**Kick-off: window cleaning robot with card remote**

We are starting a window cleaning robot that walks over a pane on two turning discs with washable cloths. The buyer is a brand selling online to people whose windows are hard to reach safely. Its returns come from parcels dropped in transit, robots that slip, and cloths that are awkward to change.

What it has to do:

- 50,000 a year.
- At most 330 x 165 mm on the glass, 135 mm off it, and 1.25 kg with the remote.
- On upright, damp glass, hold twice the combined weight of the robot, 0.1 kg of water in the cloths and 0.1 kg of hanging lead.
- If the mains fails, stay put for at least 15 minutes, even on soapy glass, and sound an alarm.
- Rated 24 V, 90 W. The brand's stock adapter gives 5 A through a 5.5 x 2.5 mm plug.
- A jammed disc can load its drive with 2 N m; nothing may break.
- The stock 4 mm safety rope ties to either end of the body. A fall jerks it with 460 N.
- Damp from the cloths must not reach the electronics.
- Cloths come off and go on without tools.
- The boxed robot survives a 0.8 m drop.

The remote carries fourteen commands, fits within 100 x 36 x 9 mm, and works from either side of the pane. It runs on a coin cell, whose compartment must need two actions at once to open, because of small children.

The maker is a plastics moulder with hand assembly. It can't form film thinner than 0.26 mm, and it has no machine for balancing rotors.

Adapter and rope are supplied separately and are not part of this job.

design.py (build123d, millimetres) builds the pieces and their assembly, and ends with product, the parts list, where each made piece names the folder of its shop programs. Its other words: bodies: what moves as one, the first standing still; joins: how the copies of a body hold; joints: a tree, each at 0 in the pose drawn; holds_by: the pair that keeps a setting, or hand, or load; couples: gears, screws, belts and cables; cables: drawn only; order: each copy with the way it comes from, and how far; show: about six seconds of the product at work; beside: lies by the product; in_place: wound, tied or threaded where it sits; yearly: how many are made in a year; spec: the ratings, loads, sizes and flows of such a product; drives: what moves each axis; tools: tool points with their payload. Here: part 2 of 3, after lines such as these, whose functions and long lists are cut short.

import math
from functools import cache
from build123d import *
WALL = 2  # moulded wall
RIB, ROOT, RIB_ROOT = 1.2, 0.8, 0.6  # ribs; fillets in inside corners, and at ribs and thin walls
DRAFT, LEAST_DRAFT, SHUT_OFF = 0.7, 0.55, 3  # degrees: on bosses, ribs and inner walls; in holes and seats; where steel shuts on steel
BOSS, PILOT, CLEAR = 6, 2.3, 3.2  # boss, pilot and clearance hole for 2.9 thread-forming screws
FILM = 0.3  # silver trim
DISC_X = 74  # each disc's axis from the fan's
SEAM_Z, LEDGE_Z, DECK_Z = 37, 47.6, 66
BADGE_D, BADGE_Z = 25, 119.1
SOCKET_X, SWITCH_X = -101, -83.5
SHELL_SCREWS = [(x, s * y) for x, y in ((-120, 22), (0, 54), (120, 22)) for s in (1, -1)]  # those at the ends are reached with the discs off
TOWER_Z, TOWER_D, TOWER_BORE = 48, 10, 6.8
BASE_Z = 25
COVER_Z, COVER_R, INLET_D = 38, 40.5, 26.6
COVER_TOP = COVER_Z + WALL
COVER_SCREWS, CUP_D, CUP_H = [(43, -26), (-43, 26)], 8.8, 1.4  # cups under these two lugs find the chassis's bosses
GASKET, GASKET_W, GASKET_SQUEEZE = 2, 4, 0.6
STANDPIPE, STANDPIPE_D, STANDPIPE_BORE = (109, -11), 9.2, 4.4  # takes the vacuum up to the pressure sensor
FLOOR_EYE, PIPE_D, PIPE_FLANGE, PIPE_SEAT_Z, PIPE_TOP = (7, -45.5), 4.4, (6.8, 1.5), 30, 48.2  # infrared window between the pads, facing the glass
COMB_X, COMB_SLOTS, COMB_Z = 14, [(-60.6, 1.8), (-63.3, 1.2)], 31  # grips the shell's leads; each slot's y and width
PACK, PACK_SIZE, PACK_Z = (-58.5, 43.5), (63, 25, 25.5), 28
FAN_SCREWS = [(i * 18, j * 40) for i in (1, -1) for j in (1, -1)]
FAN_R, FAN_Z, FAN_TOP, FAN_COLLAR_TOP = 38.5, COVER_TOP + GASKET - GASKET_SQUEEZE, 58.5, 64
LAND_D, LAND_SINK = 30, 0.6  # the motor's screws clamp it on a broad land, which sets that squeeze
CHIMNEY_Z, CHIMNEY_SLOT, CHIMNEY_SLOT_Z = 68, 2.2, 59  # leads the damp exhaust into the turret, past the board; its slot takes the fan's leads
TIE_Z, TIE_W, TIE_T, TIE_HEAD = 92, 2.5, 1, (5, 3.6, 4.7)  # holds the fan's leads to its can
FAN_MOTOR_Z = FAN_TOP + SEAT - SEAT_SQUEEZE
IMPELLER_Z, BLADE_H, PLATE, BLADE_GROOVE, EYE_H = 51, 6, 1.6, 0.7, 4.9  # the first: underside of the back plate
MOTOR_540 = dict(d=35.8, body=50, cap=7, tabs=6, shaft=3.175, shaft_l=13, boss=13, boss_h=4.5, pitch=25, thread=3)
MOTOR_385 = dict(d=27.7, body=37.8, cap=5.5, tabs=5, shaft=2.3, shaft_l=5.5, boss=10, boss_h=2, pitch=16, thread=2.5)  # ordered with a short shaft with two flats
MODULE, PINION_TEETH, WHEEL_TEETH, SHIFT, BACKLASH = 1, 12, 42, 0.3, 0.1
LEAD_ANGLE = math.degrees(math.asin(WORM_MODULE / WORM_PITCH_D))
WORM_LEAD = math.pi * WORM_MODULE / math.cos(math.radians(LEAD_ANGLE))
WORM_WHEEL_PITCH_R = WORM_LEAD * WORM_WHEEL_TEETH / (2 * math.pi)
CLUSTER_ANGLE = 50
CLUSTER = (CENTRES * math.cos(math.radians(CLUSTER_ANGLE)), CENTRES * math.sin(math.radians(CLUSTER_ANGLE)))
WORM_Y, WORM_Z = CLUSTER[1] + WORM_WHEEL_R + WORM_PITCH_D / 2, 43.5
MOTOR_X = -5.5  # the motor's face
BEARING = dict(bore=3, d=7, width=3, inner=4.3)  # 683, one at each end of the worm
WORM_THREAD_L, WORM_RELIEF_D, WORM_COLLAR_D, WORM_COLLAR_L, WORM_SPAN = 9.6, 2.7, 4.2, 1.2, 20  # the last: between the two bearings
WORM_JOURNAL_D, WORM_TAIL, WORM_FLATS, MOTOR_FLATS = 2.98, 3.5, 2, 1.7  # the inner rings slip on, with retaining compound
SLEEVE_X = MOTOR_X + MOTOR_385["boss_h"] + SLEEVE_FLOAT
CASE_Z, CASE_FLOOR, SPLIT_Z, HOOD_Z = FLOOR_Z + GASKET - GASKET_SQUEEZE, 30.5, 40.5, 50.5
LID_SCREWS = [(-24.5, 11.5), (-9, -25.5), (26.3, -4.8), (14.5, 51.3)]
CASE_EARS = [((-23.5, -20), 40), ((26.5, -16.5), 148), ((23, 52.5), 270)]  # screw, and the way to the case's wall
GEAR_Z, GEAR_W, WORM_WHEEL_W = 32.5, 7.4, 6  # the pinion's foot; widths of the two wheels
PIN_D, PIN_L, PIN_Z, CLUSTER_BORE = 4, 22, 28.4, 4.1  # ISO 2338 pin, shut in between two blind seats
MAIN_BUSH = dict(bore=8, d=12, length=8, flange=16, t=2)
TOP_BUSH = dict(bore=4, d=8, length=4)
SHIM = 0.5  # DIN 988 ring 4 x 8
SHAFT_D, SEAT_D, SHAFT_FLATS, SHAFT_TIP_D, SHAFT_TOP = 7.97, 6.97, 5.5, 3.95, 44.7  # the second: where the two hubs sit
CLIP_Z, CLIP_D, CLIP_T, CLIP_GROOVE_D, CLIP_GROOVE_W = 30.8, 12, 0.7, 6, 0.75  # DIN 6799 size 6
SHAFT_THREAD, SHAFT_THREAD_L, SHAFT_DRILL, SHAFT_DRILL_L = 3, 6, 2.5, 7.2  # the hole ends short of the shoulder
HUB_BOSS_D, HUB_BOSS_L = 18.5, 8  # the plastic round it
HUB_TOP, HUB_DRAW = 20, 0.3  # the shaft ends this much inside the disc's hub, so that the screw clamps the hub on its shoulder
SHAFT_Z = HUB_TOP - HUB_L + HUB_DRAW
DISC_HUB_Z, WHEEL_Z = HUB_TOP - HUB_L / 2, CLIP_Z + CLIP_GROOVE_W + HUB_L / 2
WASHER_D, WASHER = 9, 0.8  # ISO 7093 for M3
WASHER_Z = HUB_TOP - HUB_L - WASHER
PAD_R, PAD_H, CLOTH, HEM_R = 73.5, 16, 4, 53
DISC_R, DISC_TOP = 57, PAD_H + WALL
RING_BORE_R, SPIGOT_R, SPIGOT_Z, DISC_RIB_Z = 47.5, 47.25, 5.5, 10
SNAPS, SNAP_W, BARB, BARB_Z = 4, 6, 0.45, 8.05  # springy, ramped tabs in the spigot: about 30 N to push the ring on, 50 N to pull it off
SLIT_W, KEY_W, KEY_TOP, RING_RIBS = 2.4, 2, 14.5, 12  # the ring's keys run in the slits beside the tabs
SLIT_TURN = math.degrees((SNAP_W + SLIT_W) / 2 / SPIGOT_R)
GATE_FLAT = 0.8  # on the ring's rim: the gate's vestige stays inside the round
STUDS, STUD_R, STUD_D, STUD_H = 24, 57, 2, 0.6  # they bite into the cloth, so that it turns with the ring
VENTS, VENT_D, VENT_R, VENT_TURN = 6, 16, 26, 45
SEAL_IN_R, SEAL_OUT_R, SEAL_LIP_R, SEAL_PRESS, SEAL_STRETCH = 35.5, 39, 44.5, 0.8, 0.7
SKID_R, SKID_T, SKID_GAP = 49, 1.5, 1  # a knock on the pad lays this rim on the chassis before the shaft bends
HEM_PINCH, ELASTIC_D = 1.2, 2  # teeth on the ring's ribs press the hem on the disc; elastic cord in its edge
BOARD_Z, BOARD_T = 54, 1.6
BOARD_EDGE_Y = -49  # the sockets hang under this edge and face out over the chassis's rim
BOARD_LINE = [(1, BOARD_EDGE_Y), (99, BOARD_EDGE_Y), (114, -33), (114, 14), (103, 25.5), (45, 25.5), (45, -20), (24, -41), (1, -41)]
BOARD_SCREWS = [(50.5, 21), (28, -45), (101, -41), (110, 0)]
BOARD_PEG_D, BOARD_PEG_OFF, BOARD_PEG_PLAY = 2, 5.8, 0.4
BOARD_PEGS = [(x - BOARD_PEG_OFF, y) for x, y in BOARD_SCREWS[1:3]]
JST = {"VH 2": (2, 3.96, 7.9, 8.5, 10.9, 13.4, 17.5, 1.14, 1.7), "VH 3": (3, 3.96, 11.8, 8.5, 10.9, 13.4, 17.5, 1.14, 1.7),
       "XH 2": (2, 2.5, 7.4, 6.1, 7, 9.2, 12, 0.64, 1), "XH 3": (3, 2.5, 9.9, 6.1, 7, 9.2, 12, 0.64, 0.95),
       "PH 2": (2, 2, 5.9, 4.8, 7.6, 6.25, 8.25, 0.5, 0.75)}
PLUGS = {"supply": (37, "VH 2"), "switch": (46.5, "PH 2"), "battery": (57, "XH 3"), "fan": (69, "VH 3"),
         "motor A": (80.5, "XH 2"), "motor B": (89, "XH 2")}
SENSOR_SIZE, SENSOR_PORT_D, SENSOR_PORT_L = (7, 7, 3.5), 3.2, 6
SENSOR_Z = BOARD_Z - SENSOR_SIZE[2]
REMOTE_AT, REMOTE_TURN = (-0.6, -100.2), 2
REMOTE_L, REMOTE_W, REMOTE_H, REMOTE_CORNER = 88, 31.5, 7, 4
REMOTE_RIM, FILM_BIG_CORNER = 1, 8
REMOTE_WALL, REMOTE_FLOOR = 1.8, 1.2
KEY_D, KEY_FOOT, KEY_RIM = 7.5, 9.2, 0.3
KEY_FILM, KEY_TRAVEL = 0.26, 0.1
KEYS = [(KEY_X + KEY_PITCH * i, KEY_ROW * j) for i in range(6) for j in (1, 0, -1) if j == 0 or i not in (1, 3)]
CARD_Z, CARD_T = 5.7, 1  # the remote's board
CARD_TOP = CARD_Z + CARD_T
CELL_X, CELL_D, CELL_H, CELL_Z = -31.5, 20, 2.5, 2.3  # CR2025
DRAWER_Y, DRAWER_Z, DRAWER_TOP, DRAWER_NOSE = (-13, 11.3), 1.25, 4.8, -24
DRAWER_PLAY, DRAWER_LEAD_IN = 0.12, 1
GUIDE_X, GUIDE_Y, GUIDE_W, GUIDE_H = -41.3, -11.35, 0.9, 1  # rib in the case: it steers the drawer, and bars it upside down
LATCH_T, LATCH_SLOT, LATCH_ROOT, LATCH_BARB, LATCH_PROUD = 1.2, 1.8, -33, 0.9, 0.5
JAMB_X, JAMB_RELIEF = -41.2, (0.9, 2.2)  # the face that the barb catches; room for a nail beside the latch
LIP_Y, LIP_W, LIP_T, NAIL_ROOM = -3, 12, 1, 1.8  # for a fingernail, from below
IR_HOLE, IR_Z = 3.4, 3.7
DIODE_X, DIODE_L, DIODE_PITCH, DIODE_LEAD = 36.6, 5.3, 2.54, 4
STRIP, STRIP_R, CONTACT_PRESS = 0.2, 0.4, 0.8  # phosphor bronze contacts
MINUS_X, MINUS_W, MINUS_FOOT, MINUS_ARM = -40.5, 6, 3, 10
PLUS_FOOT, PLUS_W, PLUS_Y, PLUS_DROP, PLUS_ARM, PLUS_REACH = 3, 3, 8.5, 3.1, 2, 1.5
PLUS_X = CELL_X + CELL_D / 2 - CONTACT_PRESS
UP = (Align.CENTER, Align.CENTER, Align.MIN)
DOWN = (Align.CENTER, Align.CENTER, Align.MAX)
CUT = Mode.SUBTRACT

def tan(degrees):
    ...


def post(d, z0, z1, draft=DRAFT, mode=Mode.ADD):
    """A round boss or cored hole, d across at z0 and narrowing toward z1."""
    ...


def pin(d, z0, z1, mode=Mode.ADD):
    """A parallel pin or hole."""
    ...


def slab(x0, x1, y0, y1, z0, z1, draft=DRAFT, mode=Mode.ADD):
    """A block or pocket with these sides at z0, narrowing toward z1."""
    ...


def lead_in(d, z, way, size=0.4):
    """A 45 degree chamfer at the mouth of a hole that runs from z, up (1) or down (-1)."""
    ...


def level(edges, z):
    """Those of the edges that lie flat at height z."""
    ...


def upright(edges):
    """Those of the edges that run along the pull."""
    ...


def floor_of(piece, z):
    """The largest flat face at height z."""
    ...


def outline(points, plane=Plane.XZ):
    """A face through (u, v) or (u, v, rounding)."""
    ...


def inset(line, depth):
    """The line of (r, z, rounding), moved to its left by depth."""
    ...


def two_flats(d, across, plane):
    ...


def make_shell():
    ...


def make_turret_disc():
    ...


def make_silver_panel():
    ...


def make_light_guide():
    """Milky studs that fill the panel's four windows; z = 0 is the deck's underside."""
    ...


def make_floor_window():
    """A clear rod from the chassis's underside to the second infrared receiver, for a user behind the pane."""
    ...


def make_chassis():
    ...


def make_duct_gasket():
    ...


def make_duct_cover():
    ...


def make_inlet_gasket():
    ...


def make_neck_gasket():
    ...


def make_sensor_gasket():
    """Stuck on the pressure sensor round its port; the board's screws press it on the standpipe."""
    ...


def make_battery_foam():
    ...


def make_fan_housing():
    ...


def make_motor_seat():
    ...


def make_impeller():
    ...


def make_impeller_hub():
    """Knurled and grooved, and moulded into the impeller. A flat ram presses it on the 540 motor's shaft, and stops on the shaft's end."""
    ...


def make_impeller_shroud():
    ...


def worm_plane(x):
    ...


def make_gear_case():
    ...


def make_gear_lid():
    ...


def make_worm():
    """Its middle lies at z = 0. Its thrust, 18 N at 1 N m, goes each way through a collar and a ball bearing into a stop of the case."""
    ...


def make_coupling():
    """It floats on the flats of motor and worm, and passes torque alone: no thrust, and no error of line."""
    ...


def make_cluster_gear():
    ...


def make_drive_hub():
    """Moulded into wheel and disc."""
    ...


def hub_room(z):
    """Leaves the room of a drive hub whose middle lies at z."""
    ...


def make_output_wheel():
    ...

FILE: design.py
def make_output_shaft():
    r, seat, tip, groove, edge = SHAFT_D / 2, SEAT_D / 2, SHAFT_TIP_D / 2, CLIP_GROOVE_D / 2, 0.3
    with BuildPart() as shaft:
        revolve(outline([(0, SHAFT_Z), (seat - edge, SHAFT_Z), (seat, SHAFT_Z + edge), (seat, HUB_TOP), (r, HUB_TOP), (r, CLIP_Z), (groove, CLIP_Z),
                         (groove, CLIP_Z + CLIP_GROOVE_W), (seat, CLIP_Z + CLIP_GROOVE_W), (seat, SPLIT_Z - edge), (seat - edge, SPLIT_Z), (tip, SPLIT_Z),
                         (tip, SHAFT_TOP - edge), (tip - edge, SHAFT_TOP), (0, SHAFT_TOP)]), Axis.Z)
        with PolarLocations(0, 2):  # flats for the disc and for the wheel
            slab(-r, r, SHAFT_FLATS / 2, 2 * r, SHAFT_Z, HUB_TOP, 0, CUT)
            slab(-r, r, SHAFT_FLATS / 2, 2 * r, CLIP_Z + CLIP_GROOVE_W, SPLIT_Z, 0, CUT)
        pin(SHAFT_THREAD, SHAFT_Z, SHAFT_Z + SHAFT_THREAD_L, CUT)
        pin(SHAFT_DRILL, SHAFT_Z, SHAFT_Z + SHAFT_DRILL_L, CUT)
        lead_in(SHAFT_THREAD, SHAFT_Z, 1, 0.15)
    return shaft.part


# ---------------------------------------------------------------- disc, seal, ring and pad
def make_drive_disc():
    inner, crest = SPIGOT_R - RIB, RING_BORE_R + BARB
    barb = outline([(inner + 0.5, SPIGOT_Z), (SPIGOT_R - 0.2, SPIGOT_Z), (crest, BARB_Z - BARB - 0.35), (crest, BARB_Z - BARB - 0.05),
                    (inner + 0.5, BARB_Z - 0.05 + RING_BORE_R - inner - 0.5)])
    sweep_angle = math.degrees((SNAP_W - 1.5) / SPIGOT_R)
    with BuildPart() as disc:
        pin(2 * DISC_R, PAD_H, DISC_TOP)
        # all that follows lies under the chassis or inside the ring
        revolve(outline([(inner - 0.18, PAD_H), (inner, SPIGOT_Z), (SPIGOT_R - 0.3, SPIGOT_Z), (SPIGOT_R, SPIGOT_Z + 0.6), (SPIGOT_R + 0.14, PAD_H)]), Axis.Z)
        for side in (1, -1):
            with PolarLocations(0, SNAPS, side * SLIT_TURN):
                slab(inner - 1, crest, -SLIT_W / 2, SLIT_W / 2, SPIGOT_Z, PAD_H, LEAST_DRAFT, CUT)
        barb = revolve(barb, Axis.Z, sweep_angle, mode=Mode.PRIVATE)
        with PolarLocations(0, SNAPS, -sweep_angle / 2):
            add(barb)
        post(HUB_BOSS_D, PAD_H, DISC_RIB_Z)
        pin(HUB_BOSS_D, DISC_TOP, DISC_HUB_Z + HUB_BOSS_L / 2)
        with PolarLocations(0, VENTS, VENT_TURN - 180 / VENTS):
            slab(HUB_BOSS_D / 2 - 1, inner + 0.5, -0.7, 0.7, PAD_H, DISC_RIB_Z)
        post(HUB_BOSS_D - 3.6, DISC_RIB_Z, DISC_HUB_Z - HUB_BOSS_L / 2, mode=CUT)
        with PolarLocations(VENT_R, VENTS, VENT_TURN):
            pin(VENT_D, PAD_H, DISC_TOP, CUT)
        for r in (SEAL_IN_R - RIB, SEAL_OUT_R + 0.1):  # groove for the seal
            revolve(outline([(r, DISC_TOP), (r + RIB, DISC_TOP), (r + RIB, DISC_TOP + 1.8), (r, DISC_TOP + 1.8)]), Axis.Z)
        skid = BASE_Z - SKID_GAP
        revolve(outline([(SKID_R, DISC_TOP), (SKID_R + SKID_T, DISC_TOP), (SKID_R + SKID_T - 0.1, skid, 0.5), (SKID_R + 0.1, skid, 0.5)]), Axis.Z)
        hub_room(DISC_HUB_Z)
    return disc.part


def make_rotary_seal():
    """Drawn free. Stretched 2% into its groove, it is squeezed 14% there; the outside air presses its greased lip on the chassis.
    Of the lip's preload the shaft's play takes 0.1 and the stack of heights 0.3; 3.3 kPa would lift the free lip by another millimetre."""
    bore, top, tip = SEAL_IN_R - SEAL_STRETCH, DISC_TOP + 2.4, BASE_Z + SEAL_PRESS
    with BuildPart() as seal:
        revolve(outline([(bore, DISC_TOP), (SEAL_OUT_R, DISC_TOP), (SEAL_OUT_R, top - 0.3), (SEAL_LIP_R + 0.3, tip - 0.5), (SEAL_LIP_R + 0.3, tip),
                         (SEAL_LIP_R - 0.5, tip), (SEAL_OUT_R - 1.2, top), (bore, top)]), Axis.Z)
    return seal.part


def make_pad_ring():
    out, top, floor, middle = PAD_R - CLOTH, PAD_H - CLOTH, CLOTH + WALL, PAD_H / 2
    brim, wall, flat = middle + 2.2, RING_BORE_R + WALL, out - GATE_FLAT
    with BuildPart() as pockets:  # between the ribs
        revolve(outline([(out - 1.8, PAD_H), (out - WALL, floor, 1.9), (wall + 0.2, floor, WALL / 2), (wall, PAD_H)]), Axis.Z)
        with PolarLocations(0, RING_RIBS):  # one lies behind the gate
            slab(RING_BORE_R, out, -0.65, 0.65, floor, PAD_H + 1, mode=CUT)
        fillet(pockets.edges(Select.NEW) - level(pockets.edges(), PAD_H), RIB_ROOT)
    with BuildPart() as ring:
        ribs = [(out - 4, brim), (out - 4.05, top), (DISC_R + 1, top), (DISC_R + 0.95, top + HEM_PINCH), (DISC_R - 1.95, top + HEM_PINCH), (DISC_R - 2, top),
                (wall + 0.2 * (PAD_H - top) / (PAD_H - floor), top)]  # their crests carry the hem
        revolve(outline([(RING_BORE_R + 0.7, CLOTH), (out - 0.05, CLOTH, 3.9), (out, middle), (out - 0.8, brim), *ribs, (wall, PAD_H), (RING_BORE_R + 0.5, PAD_H),
                         (RING_BORE_R + 0.12, PAD_H - 0.6), (RING_BORE_R, BARB_Z), (RING_BORE_R + 0.6, BARB_Z - 0.6)]), Axis.Z)
        add(pockets.part, mode=CUT)
        extrude(outline([(flat, middle), (flat - 0.1, brim), (out + 1, brim), (out + 1, CLOTH), (flat - 0.2, CLOTH)]), amount=out / 4, both=True, mode=CUT)  # gate flat
        with PolarLocations(0, SNAPS, SLIT_TURN):  # keys, pointed to find their slits
            slab(RING_BORE_R - 1.7, RING_BORE_R + 1.2, -KEY_W / 2, KEY_W / 2, BARB_Z, KEY_TOP - 1.2)
            slab(RING_BORE_R - 1.6, RING_BORE_R + 1.1, 0.1 - KEY_W / 2, KEY_W / 2 - 0.1, KEY_TOP - 1.2, KEY_TOP, 20)
        with PolarLocations(STUD_R, STUDS, 180 / STUDS):
            post(STUD_D, CLOTH, CLOTH - STUD_H, 40)
    return ring.part


def make_pad():
    """A ring of microfibre; its hem is turned in over the pad ring, gathered by the elastic, and pinched between ring and disc."""
    with BuildPart() as pad:
        with BuildSketch(Plane.XZ) as section:
            with Locations((PAD_R - PAD_H / 2, PAD_H / 2)):
                Circle(PAD_H / 2)
                Circle(PAD_H / 2 - CLOTH, mode=CUT)
                Rectangle(PAD_H, PAD_H, align=(Align.MIN, Align.CENTER), mode=Mode.INTERSECT)
            for r, z in ((RING_BORE_R, 0), (HEM_R, PAD_H - CLOTH)):
                with Locations((r, z)):
                    Rectangle(PAD_R - PAD_H / 2 - r, CLOTH, align=Align.MIN)
            for corner in ((RING_BORE_R, CLOTH), (HEM_R, PAD_H - CLOTH)):  # both edges run out thin
                fillet(section.vertices().sort_by_distance((*corner, 0))[0], CLOTH - 0.2)
        revolve(axis=Axis.Z)
    return pad.part


# ---------------------------------------------------------------- main board
def plug_pins(name):
    x, kind = PLUGS[name]
    poles, pitch, *_, mouth = JST[kind][:6]
    return [(x - pitch * (k - (poles - 1) / 2), BOARD_EDGE_Y + mouth) for k in range(poles)]


def make_main_board():
    with BuildPart() as board:
        extrude(outline([(x, y, 2) for x, y in BOARD_LINE], Plane.XY), amount=BOARD_T)
        with Locations(*BOARD_SCREWS):
            pin(CLEAR, 0, BOARD_T, CUT)
        with Locations(*BOARD_PEGS):
            pin(BOARD_PEG_D + BOARD_PEG_PLAY, 0, BOARD_T, CUT)
        for name, (_, kind) in PLUGS.items():
            with Locations(*plug_pins(name)):
                pin(JST[kind][-1], 0, BOARD_T, CUT)
    return board.part


# ---------------------------------------------------------------- remote
def remote_points(depth):
    x, y = REMOTE_L / 2 - REMOTE_RIM - depth, REMOTE_W / 2 - REMOTE_RIM - depth
    r = REMOTE_CORNER - REMOTE_RIM - depth
    return [(-x, -y, FILM_BIG_CORNER - depth), (x, -y, r), (x, y, r), (-x, y, r)]


def drawer_way():
    """The mouth in the case's end, with the relief beside the latch; it widens outward."""
    low, high, end = DRAWER_Y[0] - DRAWER_PLAY, DRAWER_Y[1] + DRAWER_PLAY, -REMOTE_L / 2
    deep, wide = JAMB_RELIEF
    with BuildPart() as way:
        plan = [(end - 1, low - 0.6), (end + 0.2, low - 0.6), (end + 1.2, low - 0.05), (LATCH_ROOT - 4, low), (LATCH_ROOT - 4, high), (end + deep + 0.6, high + 0.05),
                (end + deep, high + 0.5), (end - 1, high + 0.5)]
        extrude(outline(plan, Plane.XY.offset(REMOTE_FLOOR)), amount=DRAWER_TOP + 0.2 - REMOTE_FLOOR)
        slab(end - 1, end + deep, high - LATCH_T, high + wide, -0.5, DRAWER_TOP + 0.2, 0)
    return way.part


def make_remote_case():
    ledge, side = REMOTE_WALL - REMOTE_RIM, REMOTE_W / 2 - 1.2
    low, high = DRAWER_Y[0] - DRAWER_PLAY, DRAWER_Y[1] + DRAWER_PLAY
    with BuildPart() as case:
        with BuildSketch(Plane.XY.offset(REMOTE_H)):
            RectangleRounded(REMOTE_L, REMOTE_W, REMOTE_CORNER)
        extrude(amount=-REMOTE_H, taper=1)
        fillet(case.faces().sort_by(Axis.Z)[0].edges(), 1)
        extrude(outline(remote_points(-0.1), Plane.XY.offset(CARD_TOP)), amount=1, mode=CUT)
        # inside
        extrude(outline(remote_points(ledge), Plane.XY.offset(CARD_TOP)), amount=REMOTE_FLOOR - CARD_TOP, taper=1, mode=CUT)
        with BuildPart():  # ribs carry the board
            for y0, y1 in ((-side, -high), (high, side)):
                for x in (-12, 0, 18, 36):
                    slab(x - 0.55, x + 0.55, y0, y1, REMOTE_FLOOR, CARD_Z)
            for x in (-3, 28):
                slab(x - 0.55, x + 0.55, -2.5, 2.5, REMOTE_FLOOR, CARD_Z)
        fillet(upright(case.edges(Select.NEW)), ROOT)
        fillet(floor_of(case, REMOTE_FLOOR).edges(), RIB_ROOT)
        stop = DRAWER_NOSE + 0.15
        for y0, y1 in ((-side, low + 2.6), (high - 2.4, side)):  # the drawer's stops
            slab(stop, stop + 1.1, y0, y1, REMOTE_FLOOR, CARD_Z)
        slab(JAMB_X, stop + 0.5, -side, low, REMOTE_FLOOR, CARD_Z, LEAST_DRAFT)  # its two rails, the jamb and the pocket for the barb
        rail = [(JAMB_X + 3, high + 0.6), (JAMB_X + 4, high), (stop + 0.5, high), (stop + 0.5, high + 1.2), (JAMB_X + 3, high + 1.2)]
        extrude(outline(rail, Plane.XY.offset(REMOTE_FLOOR)), amount=CARD_Z - REMOTE_FLOOR, taper=LEAST_DRAFT)
        slab(JAMB_X - 1.5, JAMB_X, high, side - 0.5, REMOTE_FLOOR, CARD_Z, LEAST_DRAFT)
        add(drawer_way(), mode=CUT)
        guide = [(GUIDE_X, GUIDE_Y - 0.15), (GUIDE_X + 1, GUIDE_Y - GUIDE_W / 2), (stop + 0.5, GUIDE_Y - GUIDE_W / 2)]
        extrude(outline(guide + [(x, 2 * GUIDE_Y - y) for x, y in guide[::-1]], Plane.XY.offset(REMOTE_FLOOR)), amount=GUIDE_H)
        slab(-REMOTE_L / 2 - 1, LIP_T + NAIL_ROOM - REMOTE_L / 2, LIP_Y - LIP_W / 2 - 0.3, LIP_Y + LIP_W / 2 + 0.3, 0, REMOTE_FLOOR, mode=CUT)
        with Locations(Plane.YZ.offset(REMOTE_L / 2) * Pos(0, IR_Z)):
            pin(IR_HOLE, 0, -REMOTE_WALL - 0.2, CUT)
    return case.part


def make_cell_drawer():
    """One nail presses the latch aside, with 2 N, while another draws it by the lip: two actions, against small children."""
    back, (low, high), nose, bevel = -REMOTE_L / 2 + 0.15, DRAWER_Y, DRAWER_NOSE, DRAWER_LEAD_IN
    arm, slot, tip, barb = high - LATCH_T, high - LATCH_T - LATCH_SLOT, -REMOTE_L / 2 - LATCH_PROUD, JAMB_X + 0.02
    plan = [(back, low + 0.3), (back + 0.3, low), (nose - bevel, low), (nose, low + bevel), (nose, high - bevel), (nose - bevel, high), (barb + 2.5, high),
            (barb + 0.5, high + LATCH_BARB), (barb, high + LATCH_BARB), (barb, high), (tip, high), (tip, arm), (LATCH_ROOT, arm), (LATCH_ROOT, slot), (back, slot)]
    half = GUIDE_W / 2 + DRAWER_PLAY
    groove = [(GUIDE_X - 0.6, GUIDE_Y - half), (nose - 2.5, GUIDE_Y - half), (nose - 1.5, low - 0.1), (nose + 0.1, low - 0.1),
              (nose + 0.1, GUIDE_Y + half + 0.6), (nose - 1.5, GUIDE_Y + half), (GUIDE_X - 0.6, GUIDE_Y + half)]
    with BuildPart() as drawer:
        extrude(outline(plan, Plane.XY.offset(DRAWER_Z)), amount=DRAWER_TOP - DRAWER_Z, taper=LEAST_DRAFT)
        with Locations((CELL_X + 0.1, 0)):  # the plus contact holds the cell against the pocket's back
            pin(CELL_D + 0.2, CELL_Z, DRAWER_TOP, CUT)
        extrude(outline(groove, Plane.XY.offset(DRAWER_Z)), amount=GUIDE_H + 0.15, mode=CUT)
        slab(back, back + LIP_T, LIP_Y - LIP_W / 2, LIP_Y + LIP_W / 2, DRAWER_Z, 0.05, LEAST_DRAFT)
    return drawer.part


def key_relief():
    """A rim-embossed key: a flat crown in a raised ring, which runs out gently to the film."""
    r, wall = KEY_D / 2, KEY_RIM - KEY_TRAVEL
    with BuildPart() as key:
        revolve(outline([(0, 0), (KEY_FOOT / 2, 0), (r + 0.3, KEY_RIM), (r, KEY_RIM), (r - wall, KEY_TRAVEL), (0, KEY_TRAVEL)]), Axis.Z)
    return key.part


def make_key_film():
    """About 3 N on a crown lays the carbon print under it on its comb."""
    key = key_relief()
    with BuildPart() as film:
        extrude(outline(remote_points(0), Plane.XY), amount=KEY_FILM)
        for z, mode in ((KEY_FILM, Mode.ADD), (0, CUT)):
            with Locations(*[(x, y, z) for x, y in KEYS]):
                add(key, mode=mode)
    return film.part


def make_remote_board():
    with BuildPart() as board:
        extrude(outline(remote_points(REMOTE_WALL - REMOTE_RIM + 0.2), Plane.XY), amount=CARD_T)
    return board.part


MINUS_BEND = math.degrees(math.asin((CARD_Z - STRIP - CELL_Z - CELL_H) / MINUS_ARM))  # as it sits on the cell
MINUS_FREE = math.degrees(CONTACT_PRESS / MINUS_ARM)  # bent so much further, it presses with 1 N


def make_minus_contact():
    """Its foot lies on z = 0 and its arm rises from it; it hangs under the board."""
    arm = Vector(MINUS_ARM, 0).rotate(Axis.Z, MINUS_BEND)
    line = [(0, 0, 0), (MINUS_FOOT, 0, STRIP_R + STRIP), (MINUS_FOOT + arm.X, arm.Y, 0)]
    with BuildPart() as contact:
        extrude(outline(line + inset(line, STRIP)[::-1]), amount=MINUS_W / 2, both=True)
    return contact.part


def make_plus_contact():
    """A foot on z = 0, a leg that stands up at x = 0, and an arm along y, drawn free, that the cell's rim presses back."""
    line = [(-PLUS_FOOT, 0, 0), (0, 0, STRIP_R + STRIP), (0, PLUS_DROP, 0)]
    with BuildPart() as contact:
        extrude(outline(line + inset(line, STRIP)[::-1]), amount=PLUS_W / 2, both=True)
        slab(-STRIP, 0, 0, PLUS_Y + PLUS_REACH, PLUS_DROP - PLUS_ARM, PLUS_DROP, 0)
    return contact.part


# ---------------------------------------------------------------- bought parts
SOCKET_FLANGE, SOCKET_FLANGE_H, SOCKET_MOUTH, SOCKET_DEEP, SOCKET_PIN = 13.5, 1.3, 6.3, 10, 2.45  # a stock socket for a 5.5 x 2.5 plug
SOCKET_OFFSET = 1.7  # its mouth lies off the middle
SOCKET_NECK, SOCKET_FLATS, SOCKET_L, SOCKET_NUT, SOCKET_NUT_H = 12, 11, 14, 14, 4.3
SOCKET_TAGS, TAG_L = [(-3.5, 2.5), (-3.5, -1), (2.5, 3)], 4.5  # centre pin, sleeve and the unused switch
ROCKER_RIM, ROCKER_CUT, ROCKER_DEPTH, ROCKER_TILT = (15, 10.5, 1.5), (13.5, 8.5), 10.5, 11
ROCKER_TABS, ROCKER_TAB_L = [(0, 0), (-5, 0)], 6


def make_socket_body():
    with BuildPart() as body:
        pin(SOCKET_FLANGE, 0, SOCKET_FLANGE_H)
        chamfer(body.edges().group_by(Axis.Z)[-1], 0.5)
        extrude(two_flats(SOCKET_NECK, SOCKET_FLATS, Plane.XY), amount=-SOCKET_L)
        with Locations((SOCKET_OFFSET, 0)):
            pin(SOCKET_MOUTH, SOCKET_FLANGE_H, SOCKET_FLANGE_H - SOCKET_DEEP, CUT)
    return body.part


def make_socket_contacts():
    with BuildPart() as metal:
        with Locations((SOCKET_OFFSET, 0)):
            pin(SOCKET_PIN, SOCKET_FLANGE_H - SOCKET_DEEP, SOCKET_FLANGE_H - 1)
        fillet(metal.edges().group_by(Axis.Z)[-1], 0.7)
        with Locations(*[(x, y, -SOCKET_L) for x, y in SOCKET_TAGS]):
            Box(2.2, 0.4, TAG_L, align=DOWN)
    return metal.part


def make_socket_nut():
    with BuildPart() as nut:
        with BuildSketch(Plane.XY.offset(-WALL)):
            RegularPolygon(SOCKET_NUT / 2, 6, major_radius=False, rotation=30)
            Circle(SOCKET_NECK / 2 + 0.02, mode=CUT)
        extrude(amount=-SOCKET_NUT_H)
    return nut.part


def make_switch_housing():
    length, width = ROCKER_CUT
    with BuildPart() as housing:
        Box(*ROCKER_RIM, align=UP)
        fillet(housing.edges().filter_by(Axis.Z), 0.6)
        chamfer(housing.faces().sort_by(Axis.Z)[-1].edges(), 0.5)
        Box(length - 0.3, width - 0.3, ROCKER_DEPTH, align=DOWN)
        end = length / 2 - 0.2
        for side in (1, -1):  # snap wedges
            extrude(outline([(side * end, -1.7), (side * (end + 0.75), -2.4), (side * end, -6.8)]), amount=1.9, both=True)
        slab(1.15 - length / 2, length / 2 - 1.15, 0.85 - width / 2, width / 2 - 0.85, -4, 2, 0, CUT)
        with Locations(Location((0, 0, ROCKER_RIM[2] / 2), (90, 0, 0))):
            Cylinder(0.65, width - 0.8, mode=CUT)
        with Locations(*[(x, y, -ROCKER_DEPTH) for x, y in ROCKER_TABS]):
            Box(0.8, 2.8, ROCKER_TAB_L, align=DOWN)
    return housing.part


def make_switch_rocker():
    r, top = ROCKER_CUT[0] / 2 - 1.3, ROCKER_RIM[2] / 2 + 0.3
    with BuildPart() as level:
        with BuildSketch(Plane.XZ):
            Circle(r)
            Polygon((0, top), (-r, top + r * tan(ROCKER_TILT)), (-r, -2), (r, -2), (r, top + r * tan(ROCKER_TILT)), align=None, mode=Mode.INTERSECT)
        extrude(amount=ROCKER_CUT[1] / 2 - 1, both=True)
        Cylinder(0.6, ROCKER_CUT[1] - 0.9, rotation=(90, 0, 0))
    with BuildPart() as rocker:
        with Locations(Location((0, 0, ROCKER_RIM[2] / 2), (0, -ROCKER_TILT, 0))):
            add(level.part)
    return rocker.part


def motor_can(d, body, cap, tabs, shaft, shaft_l, boss, boss_h, pitch, thread, vents=0):
    with BuildPart() as can:
        pin(d, 0, cap - body)
        fillet(can.faces().sort_by(Axis.Z)[-1].edges(), 0.9)
        pin(d - 1, cap - body, -body)
        pin(boss, boss_h, -body - tabs / 2)
        pin(shaft + 0.04, boss_h, -boss_h - 1, CUT)
        with Locations((0, d / 3, -body), (0, -d / 3, -body)):  # terminals
            Box(d / 10, 0.4, tabs, align=DOWN)
        with PolarLocations(pitch / 2, 2):
            pin(thread, 0, -3.6, CUT)
        if vents:
            with Locations((0, d / 2, -vents), (0, -d / 2, -vents)):
                Box(0.35 * d, 4, vents, mode=CUT)
    return can.part


def motor_shaft(shaft, shaft_l, boss_h, flats=0, **_):
    with BuildPart() as rod:
        pin(shaft, -boss_h - 0.9, shaft_l)
        chamfer(rod.edges().group_by(Axis.Z)[-1], 0.2)
        if flats:
            with PolarLocations(0, 2):
                slab(-shaft, shaft, flats / 2, shaft, boss_h + 0.1, shaft_l, 0, CUT)
    return rod.part


def bearing_rings(bore, d, width, inner):
    with BuildPart() as outer:
        pin(d, 0, width)
        chamfer(outer.edges().filter_by(GeomType.CIRCLE), 0.15)
        pin(inner + 0.1, 0, width, CUT)
    return washer(bore, inner, width), outer.part


def make_hem_elastic():
    """Threaded through the hem's edge and sewn there; it is a fifth shorter when free."""
    cove = CLOTH - 0.2
    with BuildPart() as cord:
        Torus(HEM_R + cove - math.sqrt((cove + ELASTIC_D / 2 - 0.2) ** 2 - (ELASTIC_D / 2) ** 2), ELASTIC_D / 2)
    return cord.part


def sintered_bush(bore, d, length, flange=0, t=0):
    with BuildPart() as bush:
        low = t - length if flange else 0  # a flanged bush hangs from its flange
        pin(d, low, low + length)
        if flange:
            pin(flange, 0, t)
        pin(bore, low, low + length, CUT)
        rims = bush.edges().filter_by(GeomType.CIRCLE).group_by(Axis.Z)
        chamfer(rims[0] + rims[-1], 0.3)
    return bush.part


def washer(bore, d, t):
    with BuildPart() as ring:
        pin(d, 0, t)
        pin(bore, 0, t, CUT)
    return ring.part


def pan_screw(d, length, head, high, point=0):
    with BuildPart() as screw:
        tip = [(0.1 * d, -length), (d / 2, point - length)] if point else [(0.38 * d, -length), (d / 2, 0.12 * d - length)]
        revolve(outline([(0, -length), *tip, (d / 2, 0), (head / 2, 0), (head / 2, high, 0.55 * high), (0, high)]), Axis.Z)
        with PolarLocations(0, 2, 0, 180):  # cross recess
            slab(-d / 2, d / 2, -0.12 * d, 0.12 * d, high, 0.4 * high, 5, CUT)
    return screw.part


def make_gear_pin():
    with BuildPart() as dowel:
        pin(PIN_D, 0, PIN_L)
        chamfer(dowel.edges().filter_by(GeomType.CIRCLE), 0.4)
    return dowel.part


def make_shaft_clip():
    with BuildPart() as clip:
        pin(CLIP_D, 0, CLIP_T)
        pin(CLIP_GROOVE_D, 0, CLIP_T, CUT)
        slab(0, CLIP_D, -2.6, 2.6, 0, CLIP_T, 0, CUT)
    return clip.part


FAN_LEAD_X, FAN_LEAD_Y = 0.95, -18.85  # the fan's two leads, side by side on its can


def make_cable_tie():
    r = MOTOR_540["d"] / 2
    with BuildPart() as tie:
        for grow, mode in ((TIE_T, Mode.ADD), (0, CUT)):
            with BuildSketch():
                Circle(r + grow)
                with Locations((0, FAN_LEAD_Y + 1.35)):
                    Circle(2.6 + grow)
                make_hull()
            extrude(amount=TIE_W / 2, both=True, mode=mode)
        with Locations((0, r + 0.2 + TIE_HEAD[1] / 2)):
            Box(*TIE_HEAD)
    return tie.part


def make_battery():
    with BuildPart() as pack:
        Box(*PACK_SIZE, align=UP)
        fillet(pack.edges().filter_by(Axis.X), 2)
    return pack.part


def header(kind):
    """A keyed side-entry socket that hangs under z = 0, with its mouth at y = 0."""
    poles, pitch, width, high, deep, mouth, _, square, _ = JST[kind]
    with BuildPart() as part:
        slab(-width / 2, width / 2, 0, deep, 0, -high, 0)
        slab(0.7 - width / 2, width / 2 - 0.7, 0, deep - 2, -0.7, 0.7 - high, 0, CUT)
        slab(-0.8, 0.8, 0, deep - 2, -high / 2, -high, 0, CUT)  # keyway
        with GridLocations(pitch, 0, poles, 1):
            slab(-square / 2, square / 2, mouth - square / 2, mouth + square / 2, 3, -high / 2, 0)
            slab(-square / 2, square / 2, 1, mouth + square / 2, (square - high) / 2, (-square - high) / 2, 0)
    return part.part


def plug(kind):
    poles, pitch, width, high, deep, mouth, end, square, _ = JST[kind]
    with BuildPart() as part:
        slab(0.75 - width / 2, width / 2 - 0.75, mouth - end, deep - 2, -0.75, 0.75 - high, 0)
        slab(-0.7, 0.7, mouth - end, deep - 2.5, -high / 2, -high, 0)  # key
        with GridLocations(pitch, 0, poles, 1):
            grip = square - 0.03
            slab(-grip / 2, grip / 2, 0.5, deep - 2, (grip - high) / 2, (-grip - high) / 2, 0, CUT)
    return part.part


def make_pressure_sensor():
    with BuildPart() as sensor:
        Box(*SENSOR_SIZE, align=DOWN)
        pin(SENSOR_PORT_D, -SENSOR_SIZE[2], -SENSOR_SIZE[2] - SENSOR_PORT_L)
        pin(1.2, -SENSOR_SIZE[2], -SENSOR_SIZE[2] - SENSOR_PORT_L, CUT)
    return sensor.part


def make_infrared_diode():
    """A 3 mm diode along z; its leads are cranked to lie flat under the board."""
    up, leg = CARD_Z - IR_Z, 0.5
    with BuildPart() as diode:
        pin(3, 0, DIODE_L)
        fillet(diode.edges().group_by(Axis.Z)[-1], 1.45)
        pin(3.8, 0, 1)
        with GridLocations(DIODE_PITCH, 0, 2, 1):
            slab(-leg / 2, leg / 2, -leg / 2, leg / 2, 0, -1.5, 0)
            slab(-leg / 2, leg / 2, -leg / 2, up, -1, -1.5, 0)
            slab(-leg / 2, leg / 2, up - leg, up, -1, -DIODE_LEAD, 0)
    return diode.part


def make_coin_cell():
    with BuildPart() as cell:
        pin(CELL_D, 0, CELL_H - 0.3)
        fillet(cell.edges().filter_by(GeomType.CIRCLE), 0.4)
        pin(17.6, 0, CELL_H)  # minus pole
    return cell.part


# ---------------------------------------------------------------- places
ENDS = {"A": Rot(0, 0, 180) * Pos(DISC_X, 0, 0), "B": Pos(DISC_X, 0, 0)}  # the two drives are alike, turned half round
DRIVES = list(ENDS.values())
OUTPUT_TURN = CLUSTER_ANGLE + 180 / WHEEL_TEETH - math.degrees(2 * BACKLASH / (MODULE * WHEEL_TEETH))  # a tooth of the pinion rests on a flank of the wheel
CLUSTER_TURN = CLUSTER_ANGLE + 180
WORM_TOOTH_X = CLUSTER[0] - math.radians(CLUSTER_TURN - 90) * WORM_WHEEL_PITCH_R - WORM_WHEEL_W / 2 * tan(LEAD_ANGLE)
WORM_TURN = 180 - 360 * (WORM_TOOTH_X - CLUSTER[0]) / WORM_LEAD  # a groove of the worm takes that tooth
OUTPUTS = [drive * Rot(0, 0, OUTPUT_TURN) for drive in DRIVES]
MOTORS = [drive * worm_plane(MOTOR_X).location for drive in DRIVES]
WORMS = [drive * worm_plane(CLUSTER[0]).location * Rot(0, 0, WORM_TURN) for drive in DRIVES]
BEARINGS = [worm * Pos(0, 0, z) for worm in WORMS for z in (-WORM_SPAN / 2 - BEARING["width"], WORM_SPAN / 2)]
FAN_MOTOR = Location((0, 0, FAN_MOTOR_Z), (180, 0, 0))
FAN_MOTOR_SCREWS = [Pos(s * MOTOR_540["pitch"] / 2, 0, FAN_TOP - WALL + LAND_SINK - WASHER) for s in (1, -1)]
REMOTE = Location((*REMOTE_AT, 0), (0, 0, REMOTE_TURN))
FLIP = Rot(180, 0, 0)


def plug_places(kind):
    return [Pos(x, BOARD_EDGE_Y, BOARD_Z) for x, k in PLUGS.values() if k == kind]


if __name__ == "__main__":
    screw, long_screw = pan_screw(2.9, 9.5, 5.5, 2.4, 2.3), pan_screw(2.9, 13, 5.5, 2.4, 2.3)
    motor_screw, m3_screw, hub = pan_screw(2.5, 5, 5, 2.1), pan_screw(3, 6, 5.6, 2.4), make_drive_hub()
    case, lid, worm, cluster, wheel, shaft = make_gear_case(), make_gear_lid(), make_worm(), make_cluster_gear(), make_output_wheel(), make_output_shaft()
    disc, seal, ring, pad, neck_gasket = make_drive_disc(), make_rotary_seal(), make_pad_ring(), make_pad(), make_neck_gasket()

    can, rod, dowel, clip = motor_can(**MOTOR_385), motor_shaft(**MOTOR_385, flats=MOTOR_FLATS), make_gear_pin(), make_shaft_clip()
    main_bush, top_bush, (inner_ring, outer_ring) = sintered_bush(**MAIN_BUSH), sintered_bush(**TOP_BUSH), bearing_rings(**BEARING)
    shim, large_washer, coupling, elastic = washer(4, 8, SHIM), washer(3.2, WASHER_D, WASHER), make_coupling(), make_hem_elastic()
    headers, plugs = {kind: header(kind) for kind in JST}, {kind: plug(kind) for kind in JST}
    assembly = Compound(children=[
        Location() * make_chassis(),  # Chassis-1
        Location() * make_shell(),  # Shell-1
        Pos(0, 0, BADGE_Z) * make_turret_disc(),  # Turret disc-1
        Pos(0, 0, DECK_Z - FILM) * make_silver_panel(),  # Silver panel-1
        Pos(0, 0, DECK_Z - WALL) * make_light_guide(),  # Light guide-1
        Pos(*FLOOR_EYE, 0) * make_floor_window(),  # Floor window-1
        Pos(SOCKET_X, 0, DECK_Z) * make_socket_body(),  # Power socket-1
        Pos(SOCKET_X, 0, DECK_Z) * make_socket_contacts(),  # Power socket contacts-1
        Pos(SOCKET_X, 0, DECK_Z) * make_socket_nut(),  # Power socket nut-1
        Pos(SWITCH_X, 0, DECK_Z) * Rot(0, 0, 180) * make_switch_housing(),  # Power switch-1
        Pos(SWITCH_X, 0, DECK_Z) * make_switch_rocker(),  # Switch rocker-1
        *[Pos(x, y, TOWER_Z - WALL) * FLIP * screw for x, y in SHELL_SCREWS],  # Shell screw
        Pos(0, 0, COVER_Z - GASKET) * make_duct_gasket(),  # Duct gasket-1
        Location() * make_duct_cover(),  # Duct cover-1
        *[Pos(x, y, COVER_TOP) * screw for x, y in COVER_SCREWS],  # Cover screw
        Pos(0, 0, COVER_TOP) * make_inlet_gasket(),  # Inlet gasket-1
        Location() * make_fan_housing(),  # Fan housing-1
        *[Pos(x, y, FAN_Z + WALL) * long_screw for x, y in FAN_SCREWS],  # Fan housing screw
        Pos(0, 0, FAN_TOP) * make_motor_seat(),  # Motor seat-1
        FAN_MOTOR * motor_can(**MOTOR_540, vents=12),  # Fan motor-1
        FAN_MOTOR * motor_shaft(**MOTOR_540),  # Fan motor shaft-1
        *[place * large_washer for place in FAN_MOTOR_SCREWS],  # Fan motor washer
        *[place * FLIP * m3_screw for place in FAN_MOTOR_SCREWS],  # Fan motor screw, thread lock
        Pos(0, 0, TIE_Z) * make_cable_tie(),  # Cable tie-1
        Pos(0, 0, IMPELLER_Z) * make_impeller(),  # Impeller-1
        Pos(0, 0, IMPELLER_Z) * make_impeller_hub(),  # Impeller hub-1
        Pos(0, 0, IMPELLER_Z - BLADE_H - PLATE) * make_impeller_shroud(),  # Impeller shroud-1
        *[drive * case for drive in DRIVES],  # Gear case
        *[drive * lid for drive in DRIVES],  # Gear lid
        *[drive * Pos(0, 0, CASE_Z - GASKET) * neck_gasket for drive in DRIVES],  # Neck gasket
        *[drive * Pos(x, y, SPLIT_Z + WALL) * screw for drive in DRIVES for x, y in LID_SCREWS],  # Lid screw
        *[drive * Pos(*at, SPLIT_Z) * screw for drive in DRIVES for at, _ in CASE_EARS],  # Case screw
        *[motor * can for motor in MOTORS],  # Drive motor
        *[motor * Rot(0, 0, WORM_TURN) * rod for motor in MOTORS],  # Drive motor shaft
        *[motor * Pos(s * MOTOR_385["pitch"] / 2, 0, WALL) * motor_screw for motor in MOTORS for s in (1, -1)],  # Drive motor screw, thread lock
        *[motor * Pos(0, 0, SLEEVE_X - MOTOR_X) * Rot(0, 0, WORM_TURN) * coupling for motor in MOTORS],  # Coupling
        *[place * worm for place in WORMS],  # Worm
        *[place * inner_ring for place in BEARINGS],  # Worm bearing inner ring
        *[place * outer_ring for place in BEARINGS],  # Worm bearing outer ring
        *[drive * Pos(*CLUSTER, PIN_Z) * dowel for drive in DRIVES],  # Gear pin
        *[drive * Pos(*CLUSTER, 0) * Rot(0, 0, CLUSTER_TURN) * cluster for drive in DRIVES],  # Cluster gear
        *[output * Pos(0, 0, WHEEL_Z) * wheel for output in OUTPUTS],  # Output wheel
        *[output * Pos(0, 0, z) * hub for z in (WHEEL_Z, DISC_HUB_Z) for output in OUTPUTS],  # Drive hub
        *[output * shaft for output in OUTPUTS],  # Output shaft
        *[output * Pos(0, 0, CLIP_Z) * clip for output in OUTPUTS],  # Shaft clip
        *[drive * Pos(0, 0, CASE_FLOOR - MAIN_BUSH["t"]) * main_bush for drive in DRIVES],  # Main bush
        *[drive * Pos(0, 0, SPLIT_Z + SHIM) * top_bush for drive in DRIVES],  # Top bush
        *[drive * Pos(0, 0, SPLIT_Z) * shim for drive in DRIVES],  # Thrust washer
        *[output * disc for output in OUTPUTS],  # Drive disc
        *[output * seal for output in OUTPUTS],  # Rotary seal
        *[output * Pos(0, 0, WASHER_Z) * large_washer for output in OUTPUTS],  # Disc washer
        *[output * Pos(0, 0, WASHER_Z) * FLIP * m3_screw for output in OUTPUTS],  # Disc screw, thread lock
        *[output * ring for output in OUTPUTS],  # Pad ring
        *[output * pad for output in OUTPUTS],  # Pad
        *[output * Pos(0, 0, PAD_H - 0.2 - ELASTIC_D / 2) * elastic for output in OUTPUTS],  # Hem elastic
        Pos(*PACK, PACK_Z) * make_battery(),  # Backup battery-1
        Pos(*PACK, PACK_Z + PACK_SIZE[2]) * make_battery_foam(),  # Battery foam-1
        Pos(0, 0, BOARD_Z) * make_main_board(),  # Main board-1
        *[Pos(x, y, BOARD_Z + BOARD_T) * screw for x, y in BOARD_SCREWS],  # Board screw
        Pos(*STANDPIPE, BOARD_Z) * make_pressure_sensor(),  # Pressure sensor-1
        Pos(*STANDPIPE, SENSOR_Z - GASKET) * make_sensor_gasket(),  # Sensor gasket-1
        *[place * headers["VH 2"] for place in plug_places("VH 2")],  # Power header
        *[place * plugs["VH 2"] for place in plug_places("VH 2")],  # Power plug
        *[place * headers["VH 3"] for place in plug_places("VH 3")],  # Fan header
        *[place * plugs["VH 3"] for place in plug_places("VH 3")],  # Fan plug
        *[place * headers["XH 2"] for place in plug_places("XH 2")],  # Motor header
        *[place * plugs["XH 2"] for place in plug_places("XH 2")],  # Motor plug
        *[place * headers["XH 3"] for place in plug_places("XH 3")],  # Battery header
        *[place * plugs["XH 3"] for place in plug_places("XH 3")],  # Battery plug
        *[place * headers["PH 2"] for place in plug_places("PH 2")],  # Switch header
        *[place * plugs["PH 2"] for place in plug_places("PH 2")],  # Switch plug
        REMOTE * make_remote_case(),  # Remote case-1
        REMOTE * Pos(0, 0, CARD_Z) * make_remote_board(),  # Remote board-1
        REMOTE * Pos(0, 0, CARD_TOP) * make_key_film(),  # Key film-1
        REMOTE * Pos(MINUS_X, 0, CARD_Z) * FLIP * make_minus_contact(),  # Minus contact-1
        REMOTE * Pos(PLUS_X, -PLUS_Y, CARD_Z) * Rot(0, 180, 0) * make_plus_contact(),  # Plus contact-1
        REMOTE * Plane.YZ.offset(DIODE_X).location * Pos(0, IR_Z, 0) * make_infrared_diode(),  # Infrared diode-1
        REMOTE * make_cell_drawer(),  # Cell drawer-1
        REMOTE * Pos(CELL_X, 0, CELL_Z) * make_coin_cell(),  # Coin cell-1
    ])


# ---------------------------------------------------------------- wiring
WIRE_BEND = 3.1  # radius of a bend, in diameters
SOCKET_TAG_Z, SWITCH_TAB_Z = 49.5, 53
FAN_TAB_Y, FAN_TAB_Z = MOTOR_540["d"] / 3, FAN_MOTOR_Z + MOTOR_540["body"] + 4.3
TAB_X, TAB_RISE = DISC_X + MOTOR_X - MOTOR_385["body"] - 4, MOTOR_385["d"] / 3
PACK_END = PACK[0] + PACK_SIZE[0] / 2


def socket_tag(k):
    return SOCKET_X + SOCKET_TAGS[k][0], SOCKET_TAGS[k][1], SOCKET_TAG_Z


def rocker_tab(k):
    return SWITCH_X - ROCKER_TABS[k][0], ROCKER_TABS[k][1], SWITCH_TAB_Z


def comb(slot, level):
    """The straight run of a lead that lies first or second in a slot of the comb."""
    y, d = COMB_SLOTS[slot]
    return [(COMB_X + dx, y, COMB_Z + 1 + (level + 0.5) * (d + 0.1)) for dx in (-4, 4)]


def tied(side):
    """The run of a fan lead down the motor's can, under the tie."""
    return [(side * FAN_LEAD_X, FAN_LEAD_Y, z) for z in (FAN_TAB_Z, TIE_Z - 7)]


def chimney(level):
    """The run of a fan lead through the chimney's slot."""
    return [(0, dy - FAN_R, CHIMNEY_SLOT_Z + 1.3 + 2 * level) for dy in (8, -3.5)]


# For each plug, pole by pole: diameter, colour, terminal and the corners of the way.
# The shell's four leads go round by its end, which gives the slack to lift it off the fan motor and lay it aside.
LEADS = {
    "supply": [(1.8, "red", socket_tag(0), [(-114, -12, 52), (-111, -38, 53), (-92, -55, 52), (-53, -63, 44), (-17, -63, 35), *comb(0, 0), (36, -61, 44)]),
               (1.8, "black", socket_tag(1), [(-109, -8, 53), (-108, -38, 54), (-91, -54, 54), (-20, -61, 40), *comb(0, 1), (31, -61, 46)])],
    "switch": [(1.2, "white", rocker_tab(0), [(-107, -27, 55), (-107, -33, 56), (-87, -50, 56), (-21, -64, 41), *comb(1, 0), (31, -62, 36), (44, -59, 47)]),
               (1.2, "white", rocker_tab(1), [(-104, -28, 57), (-104, -33, 57), (-90, -47, 58), (-31, -61, 45), *comb(1, 1), (29, -61, 37), (44, -57, 50)])],
    "battery": [(1.5, "red", (PACK_END, PACK[1], 47.3), [(12, 42, 48), (33, 24, 46), (37, 19, 45), (58, -21, 44), (64, -53, 40), (63, -58, 45)]),
                (1.5, "yellow", (PACK_END, PACK[1], 49), [(10, 40, 50), (30, 28, 50), (46, 0, 49), (56, -23, 42), (59, -53, 39), (58, -59, 45)]),
                (1.5, "black", (PACK_END, PACK[1], 50.7), [(15, 39, 59), (26, 35, 59), (38, 20, 56), (46, -52, 42), (48, -57, 44), (51, -59, 47)])],
    "fan": [(1.8, "black", (0, -FAN_TAB_Y, FAN_TAB_Z), [*tied(-1), (-1, -24, 65), *chimney(0), (3, -50, 58), (15, -55, 49), (47, -58, 39), (64, -61, 46)]),
            None,
            (1.8, "red", (0, FAN_TAB_Y, FAN_TAB_Z), [(4, -11, 116), *tied(1), (1, -25, 67), *chimney(1), (8, -50, 60), (17, -53, 58), (28, -56, 57), (54.5, -60, 50)])],
    "motor A": [(1.5, "red", (-TAB_X, -WORM_Y, WORM_Z + TAB_RISE), [(-15, -51, 49), (-2, -60, 44), (3, -62, 43), (52, -64, 40), (79, -60, 49)]),
                (1.5, "black", (-TAB_X, -WORM_Y, WORM_Z - TAB_RISE), [(-15, -53, 37), (-6, -59, 39), (8, -63, 39), (61, -64, 37), (67, -63, 40)])],
    "motor B": [(1.5, "red", (TAB_X, WORM_Y, WORM_Z + TAB_RISE), [(30, 28, 53), (43, 8, 51), (47, 0, 51), (54, -23, 47), (73, -53, 42), (86, -59, 47)]),
                (1.5, "black", (TAB_X, WORM_Y, WORM_Z - TAB_RISE), [(30, 28, 35), (41, 20, 46), (47, 7, 49), (60, -40, 43), (69, -52, 43), (83, -59, 49)])],
}


def lead(name, pole):
    """A lead on the frame, from its terminal to the mouth of its plug, with each corner rounded."""
    d, colour, terminal, corners = LEADS[name][pole]
    x, y = plug_pins(name)[pole]
    _, _, _, high, _, _, end, *_ = JST[PLUGS[name][1]]
    z, y, radius = BOARD_Z - high / 2, y - end, WIRE_BEND * d
    spots = [Vector(*c) for c in (terminal, *corners, (x, y - radius - 0.3, z), (x, y, z))]
    ways = [(b - a).normalized() for a, b in zip(spots, spots[1:])]
    through = [(spots[0], ways[0])]
    for corner, a, b in zip(spots[1:], ways, ways[1:]):
        back = radius * tan(a.get_angle(b) / 2)
        through += [(corner - a * back, a), (corner + b * back, b)]
    through.append((spots[-1], ways[-1]))
    return {"d": d, "finish": colour + " plastic", "through": [["frame", [round(v, 2) for v in p], [round(v, 3) for v in w]] for p, w in through]}


# ---------------------------------------------------------------- product
def made(folder, material, finish, **more):
    return {"folder": folder, "material": material, "finish": finish, **more}


def bought(name, material, finish, grams, **more):
    return {"bought": name, "material": material, "finish": finish, "grams": grams, **more}


def face_threads(motor):
    return [{"male": False, "d": motor["thread"], "pitch": {2.5: 0.45, 3: 0.5}[motor["thread"]], "from": [x, 0, 0], "to": [x, 0, -3.6]}
            for x in (motor["pitch"] / 2, -motor["pitch"] / 2)]


def copies(piece, first, last):
    return [f"{piece}-{k}" for k in range(first, last + 1)]


def put(*names, way=(0, 0, 1), travel=40, **more):
    return {"put": list(names), "from": list(way), "travel": travel, **more}


def drive_steps(n, s):
    """One gear drive, built aside; s is the sign of x at its end of the robot."""
    bearing = lambda k: (f"Worm bearing inner ring-{k}", f"Worm bearing outer ring-{k}")
    return {"group": f"drive {n}", "steps": [
        {"put": [f"Gear case-{n}"]}, put(f"Main bush-{n}"), put(f"Gear pin-{n}"),
        {"group": f"worm {n}", "steps": [{"put": [f"Worm-{n}"]}, put(*bearing(2 * n - 1), way=(-s, 0, 0), travel=15), put(*bearing(2 * n), way=(s, 0, 0), travel=15),
                                         put(f"Coupling-{n}", way=(-s, 0, 0), travel=15)]},
        put(f"@worm {n}"), put(f"Drive motor-{n}", f"Drive motor shaft-{n}", way=(-s, 0, 0)),
        put(*copies("Drive motor screw, thread lock", 2 * n - 1, 2 * n), way=(s, 0, 0)),
        {"group": f"shaft {n}", "steps": [{"put": [f"Output shaft-{n}"]}, put(f"Shaft clip-{n}", way=tuple(Vector(-s, 0).rotate(Axis.Z, OUTPUT_TURN)), travel=15)]},
        put(f"@shaft {n}", travel=50),
        {"group": f"wheel {n}", "steps": [{"put": [f"Drive hub-{n}"]}, put(f"Output wheel-{n}")]}, put(f"@wheel {n}"), put(f"Thrust washer-{n}"),
        {"put": [f"Cluster gear-{n}"], "path": [[0, 0, 4], [0, 0, 30]], "lead": 2 * math.pi * WORM_WHEEL_PITCH_R / tan(LEAD_ANGLE),  # it twists into the worm
         "at": [s * (DISC_X + CLUSTER[0]), s * CLUSTER[1], WORM_Z]},
        {"group": f"lid {n}", "steps": [{"put": [f"Gear lid-{n}"]}, put(f"Top bush-{n}", way=BELOW, travel=15)]},
        put(f"@lid {n}"), put(*copies("Lid screw", 4 * n - 3, 4 * n)), put(f"Neck gasket-{n}", way=BELOW)]}


def disc_steps(n):
    return [{"group": f"disc {n}", "steps": [{"put": [f"Drive hub-{n + 2}"]}, put(f"Drive disc-{n}"), put(f"Rotary seal-{n}")]}, put(f"@disc {n}", way=BELOW),
            put(f"Disc washer-{n}", way=BELOW), put(f"Disc screw, thread lock-{n}", way=BELOW),
            {"group": f"cloth {n}", "steps": [{"put": [f"Pad-{n}"]}, {"put": [f"Hem elastic-{n}"], "in_place": "threaded"}]},
            {"group": f"pad {n}", "steps": [{"put": [f"Pad ring-{n}"]}, put(f"@cloth {n}", way=BELOW)]}, put(f"@pad {n}", way=BELOW)]


BELOW = (0, 0, -1)
PAIR = ((1, "A", -1), (2, "B", 1))
CONNECTORS = [("Motor", 1), ("Motor", 2), ("Fan", 1), ("Power", 1), ("Switch", 1), ("Battery", 1)]
DRAWER_WAY = tuple(Vector(-1, 0).rotate(Axis.Z, REMOTE_TURN))
YELLOW, BLACK, SILVER = "#f0cf38 plastic", "#232021 plastic", "#c2c0c2 paint"
SOCKET = "DC barrel socket, panel 5.5 x 2.5, M12, 24 V 7 A"
ROCKER = "rectangular rocker switch 15 x 10.5, cut-out 13.5 x 8.5, 1-pole, 3 A"
FAN_UNIT = "brushed DC motor 540, 14.8 V 60 W, 22000 rpm, with suppression capacitors"
DRIVE_UNIT = "brushed DC motor 385, 24 V, 11000 rpm, short shaft with flats, with suppression capacitors"

product = {
    "name": "Twin-disc window cleaning robot with remote",
    "yearly": 50000,
    "pieces": {
        "Shell": made("shell", "ABS", YELLOW),
        "Turret disc": made("turret_disc", "PC", SILVER),
        "Silver panel": made("silver_panel", "PC", SILVER),
        "Light guide": made("light_guide", "PC", "#e4e4e4 plastic"),
        "Floor window": made("floor_window", "PC", "clear"),
        "Chassis": made("chassis", "ABS", BLACK),
        "Duct cover": made("duct_cover", "ABS", BLACK),
        "Duct gasket": made("duct_gasket", "foam", "dark grey foam"),
        "Inlet gasket": made("inlet_gasket", "foam", "dark grey foam"),
        "Neck gasket": made("neck_gasket", "foam", "dark grey foam"),
        "Sensor gasket": made("sensor_gasket", "foam", "dark grey foam"),
        "Battery foam": made("battery_foam", "foam", "dark grey foam"),
        "Fan housing": made("fan_housing", "PA6-GF30", "dark grey plastic"),
        "Motor seat": made("motor_seat", "rubber EPDM", "black rubber"),
        "Impeller": made("impeller", "PA6-GF30", "light grey plastic"),
        "Impeller hub": made("impeller_hub", "stainless steel 303", "stainless steel"),
        "Impeller shroud": made("impeller_shroud", "PA6-GF30", "light grey plastic"),
        "Gear case": made("gear_case", "PA6-GF30", "dark grey plastic"),
        "Gear lid": made("gear_lid", "PA6-GF30", "dark grey plastic"),
        "Worm": made("worm", "brass C360", "brass"),
        "Coupling": made("coupling", "acetal (POM)", "white plastic"),
        "Cluster gear": made("cluster_gear", "acetal (POM)", "white plastic"),
        "Output wheel": made("output_wheel", "PA6", "ivory plastic"),
        "Drive hub": made("drive_hub", "sintered stainless steel", "stainless steel"),
        "Output shaft": made("output_shaft", "stainless steel 303", "stainless steel",
                             threads=[{"male": False, "d": SHAFT_THREAD, "pitch": 0.5, "from": [0, 0, SHAFT_Z], "to": [0, 0, SHAFT_Z + SHAFT_THREAD_L]}]),
        "Drive disc": made("drive_disc", "ABS", BLACK),
        "Rotary seal": made("rotary_seal", "silicone", "grey rubber"),
        "Pad ring": made("pad_ring", "ABS", BLACK),
        "Pad": made("pad", "fabric", "#1c6fd8 fabric"),
        "Main board": made("main_board", "FR4", "green"),
        "Remote case": made("remote_case", "ABS", BLACK),
        "Cell drawer": made("cell_drawer", "ABS", BLACK),
        "Key film": made("key_film", "PC", "#e8e6d8 plastic", flexible=True),
        "Remote board": made("remote_board", "FR4", "green"),
        "Minus contact": made("minus_contact", "phosphor bronze", "nickel", flexible=True),
        "Plus contact": made("plus_contact", "phosphor bronze", "nickel", flexible=True),
        "Power socket": bought(SOCKET, "PA6", "black plastic", 2, threads=[{"male": True, "d": SOCKET_NECK, "pitch": 1, "from": [0, 0, -SOCKET_L], "to": [0, 0, 0]}]),
        "Power socket contacts": bought(SOCKET, "brass", "nickel", 0.5),
        "Power socket nut": bought(SOCKET, "brass", "nickel", 2, threads=[{"male": False, "d": SOCKET_NECK, "pitch": 1, "from": [0, 0, -WALL - SOCKET_NUT_H], "to": [0, 0, -WALL]}]),
        "Power switch": bought(ROCKER, "PA66", "black plastic", 1.4),
        "Switch rocker": bought(ROCKER, "PA66", "black plastic", 0.5),
        "Fan motor": bought(FAN_UNIT, "steel", "zinc steel", 158, threads=face_threads(MOTOR_540)),
        "Fan motor shaft": bought(FAN_UNIT, "steel", "steel", 1),
        "Drive motor": bought(DRIVE_UNIT, "steel", "zinc steel", 75, threads=face_threads(MOTOR_385)),
        "Drive motor shaft": bought(DRIVE_UNIT, "steel", "steel", 0.25),
        "Main bush": bought("flanged sintered bush 8 x 12 x 8, flange 16 x 2", "sintered bronze", "bronze", 4.5),
        "Top bush": bought("sintered bronze bush 4 x 8 x 4", "sintered bronze", "bronze", 1),
        **{f"Worm bearing {ring} ring": {"bought": "BEARING 683"} for ring in ("inner", "outer")},
        "Thrust washer": bought("shim ring 4 x 8 x 0.5, steel, DIN 988", "steel", "steel", 0.15),
        "Gear pin": {"bought": "ISO2338 4x22"},
        "Shaft clip": {"bought": "DIN6799 6"},
        **{name: {"bought": "TAPPING 2.9x9.5"} for name in ("Shell screw", "Cover screw", "Lid screw", "Case screw", "Board screw")},
        "Fan housing screw": {"bought": "TAPPING 2.9x13"},
        **{name: {"bought": "ISO7045 M3x6"} for name in ("Fan motor screw, thread lock", "Disc screw, thread lock")},
        "Drive motor screw, thread lock": {"bought": "ISO7045 M2.5x5"},
        **{name: bought("large or penny washer ISO7093 M3, 9 x 0.8, zinc steel", "steel", "zinc steel", 0.35) for name in ("Disc washer", "Fan motor washer")},
        "Hem elastic": bought("elastic cord 2 mm, sewn into a ring", "rubber", "#1c6fd8 fabric", 1, flexible=True),
        "Cable tie": bought("cable tie 2.5 x 160, nylon, 80 N", "PA66", "white plastic", 0.45, flexible=True),
        "Backup battery": bought("lithium polymer pack, 4 cells 602560, 14.8 V 0.9 Ah, 5 C, with protection board and thermistor", "lithium polymer", "blue plastic", 80),
        "Pressure sensor": bought("pressure sensor XGZP6859D, -10 to 0 kPa", "PPS", "black plastic", 0.4),
        **{f"{use} {part}": bought(f"JST {kind}-pole {what}", "PA66", "white plastic", 0.6)
           for use, kind in (("Power", "VH 2"), ("Fan", "VH 3"), ("Motor", "XH 2"), ("Battery", "XH 3"), ("Switch", "PH 2"))
           for part, what in (("header", "side-entry board header"), ("plug", "crimp plug"))},
        "Infrared diode": bought("infrared LED 3 mm, 940 nm", "epoxy", "clear", 0.15),
        "Coin cell": bought("lithium coin cell CR2025, 3 V, 0.16 Ah", "steel", "steel", 2.5),
    },
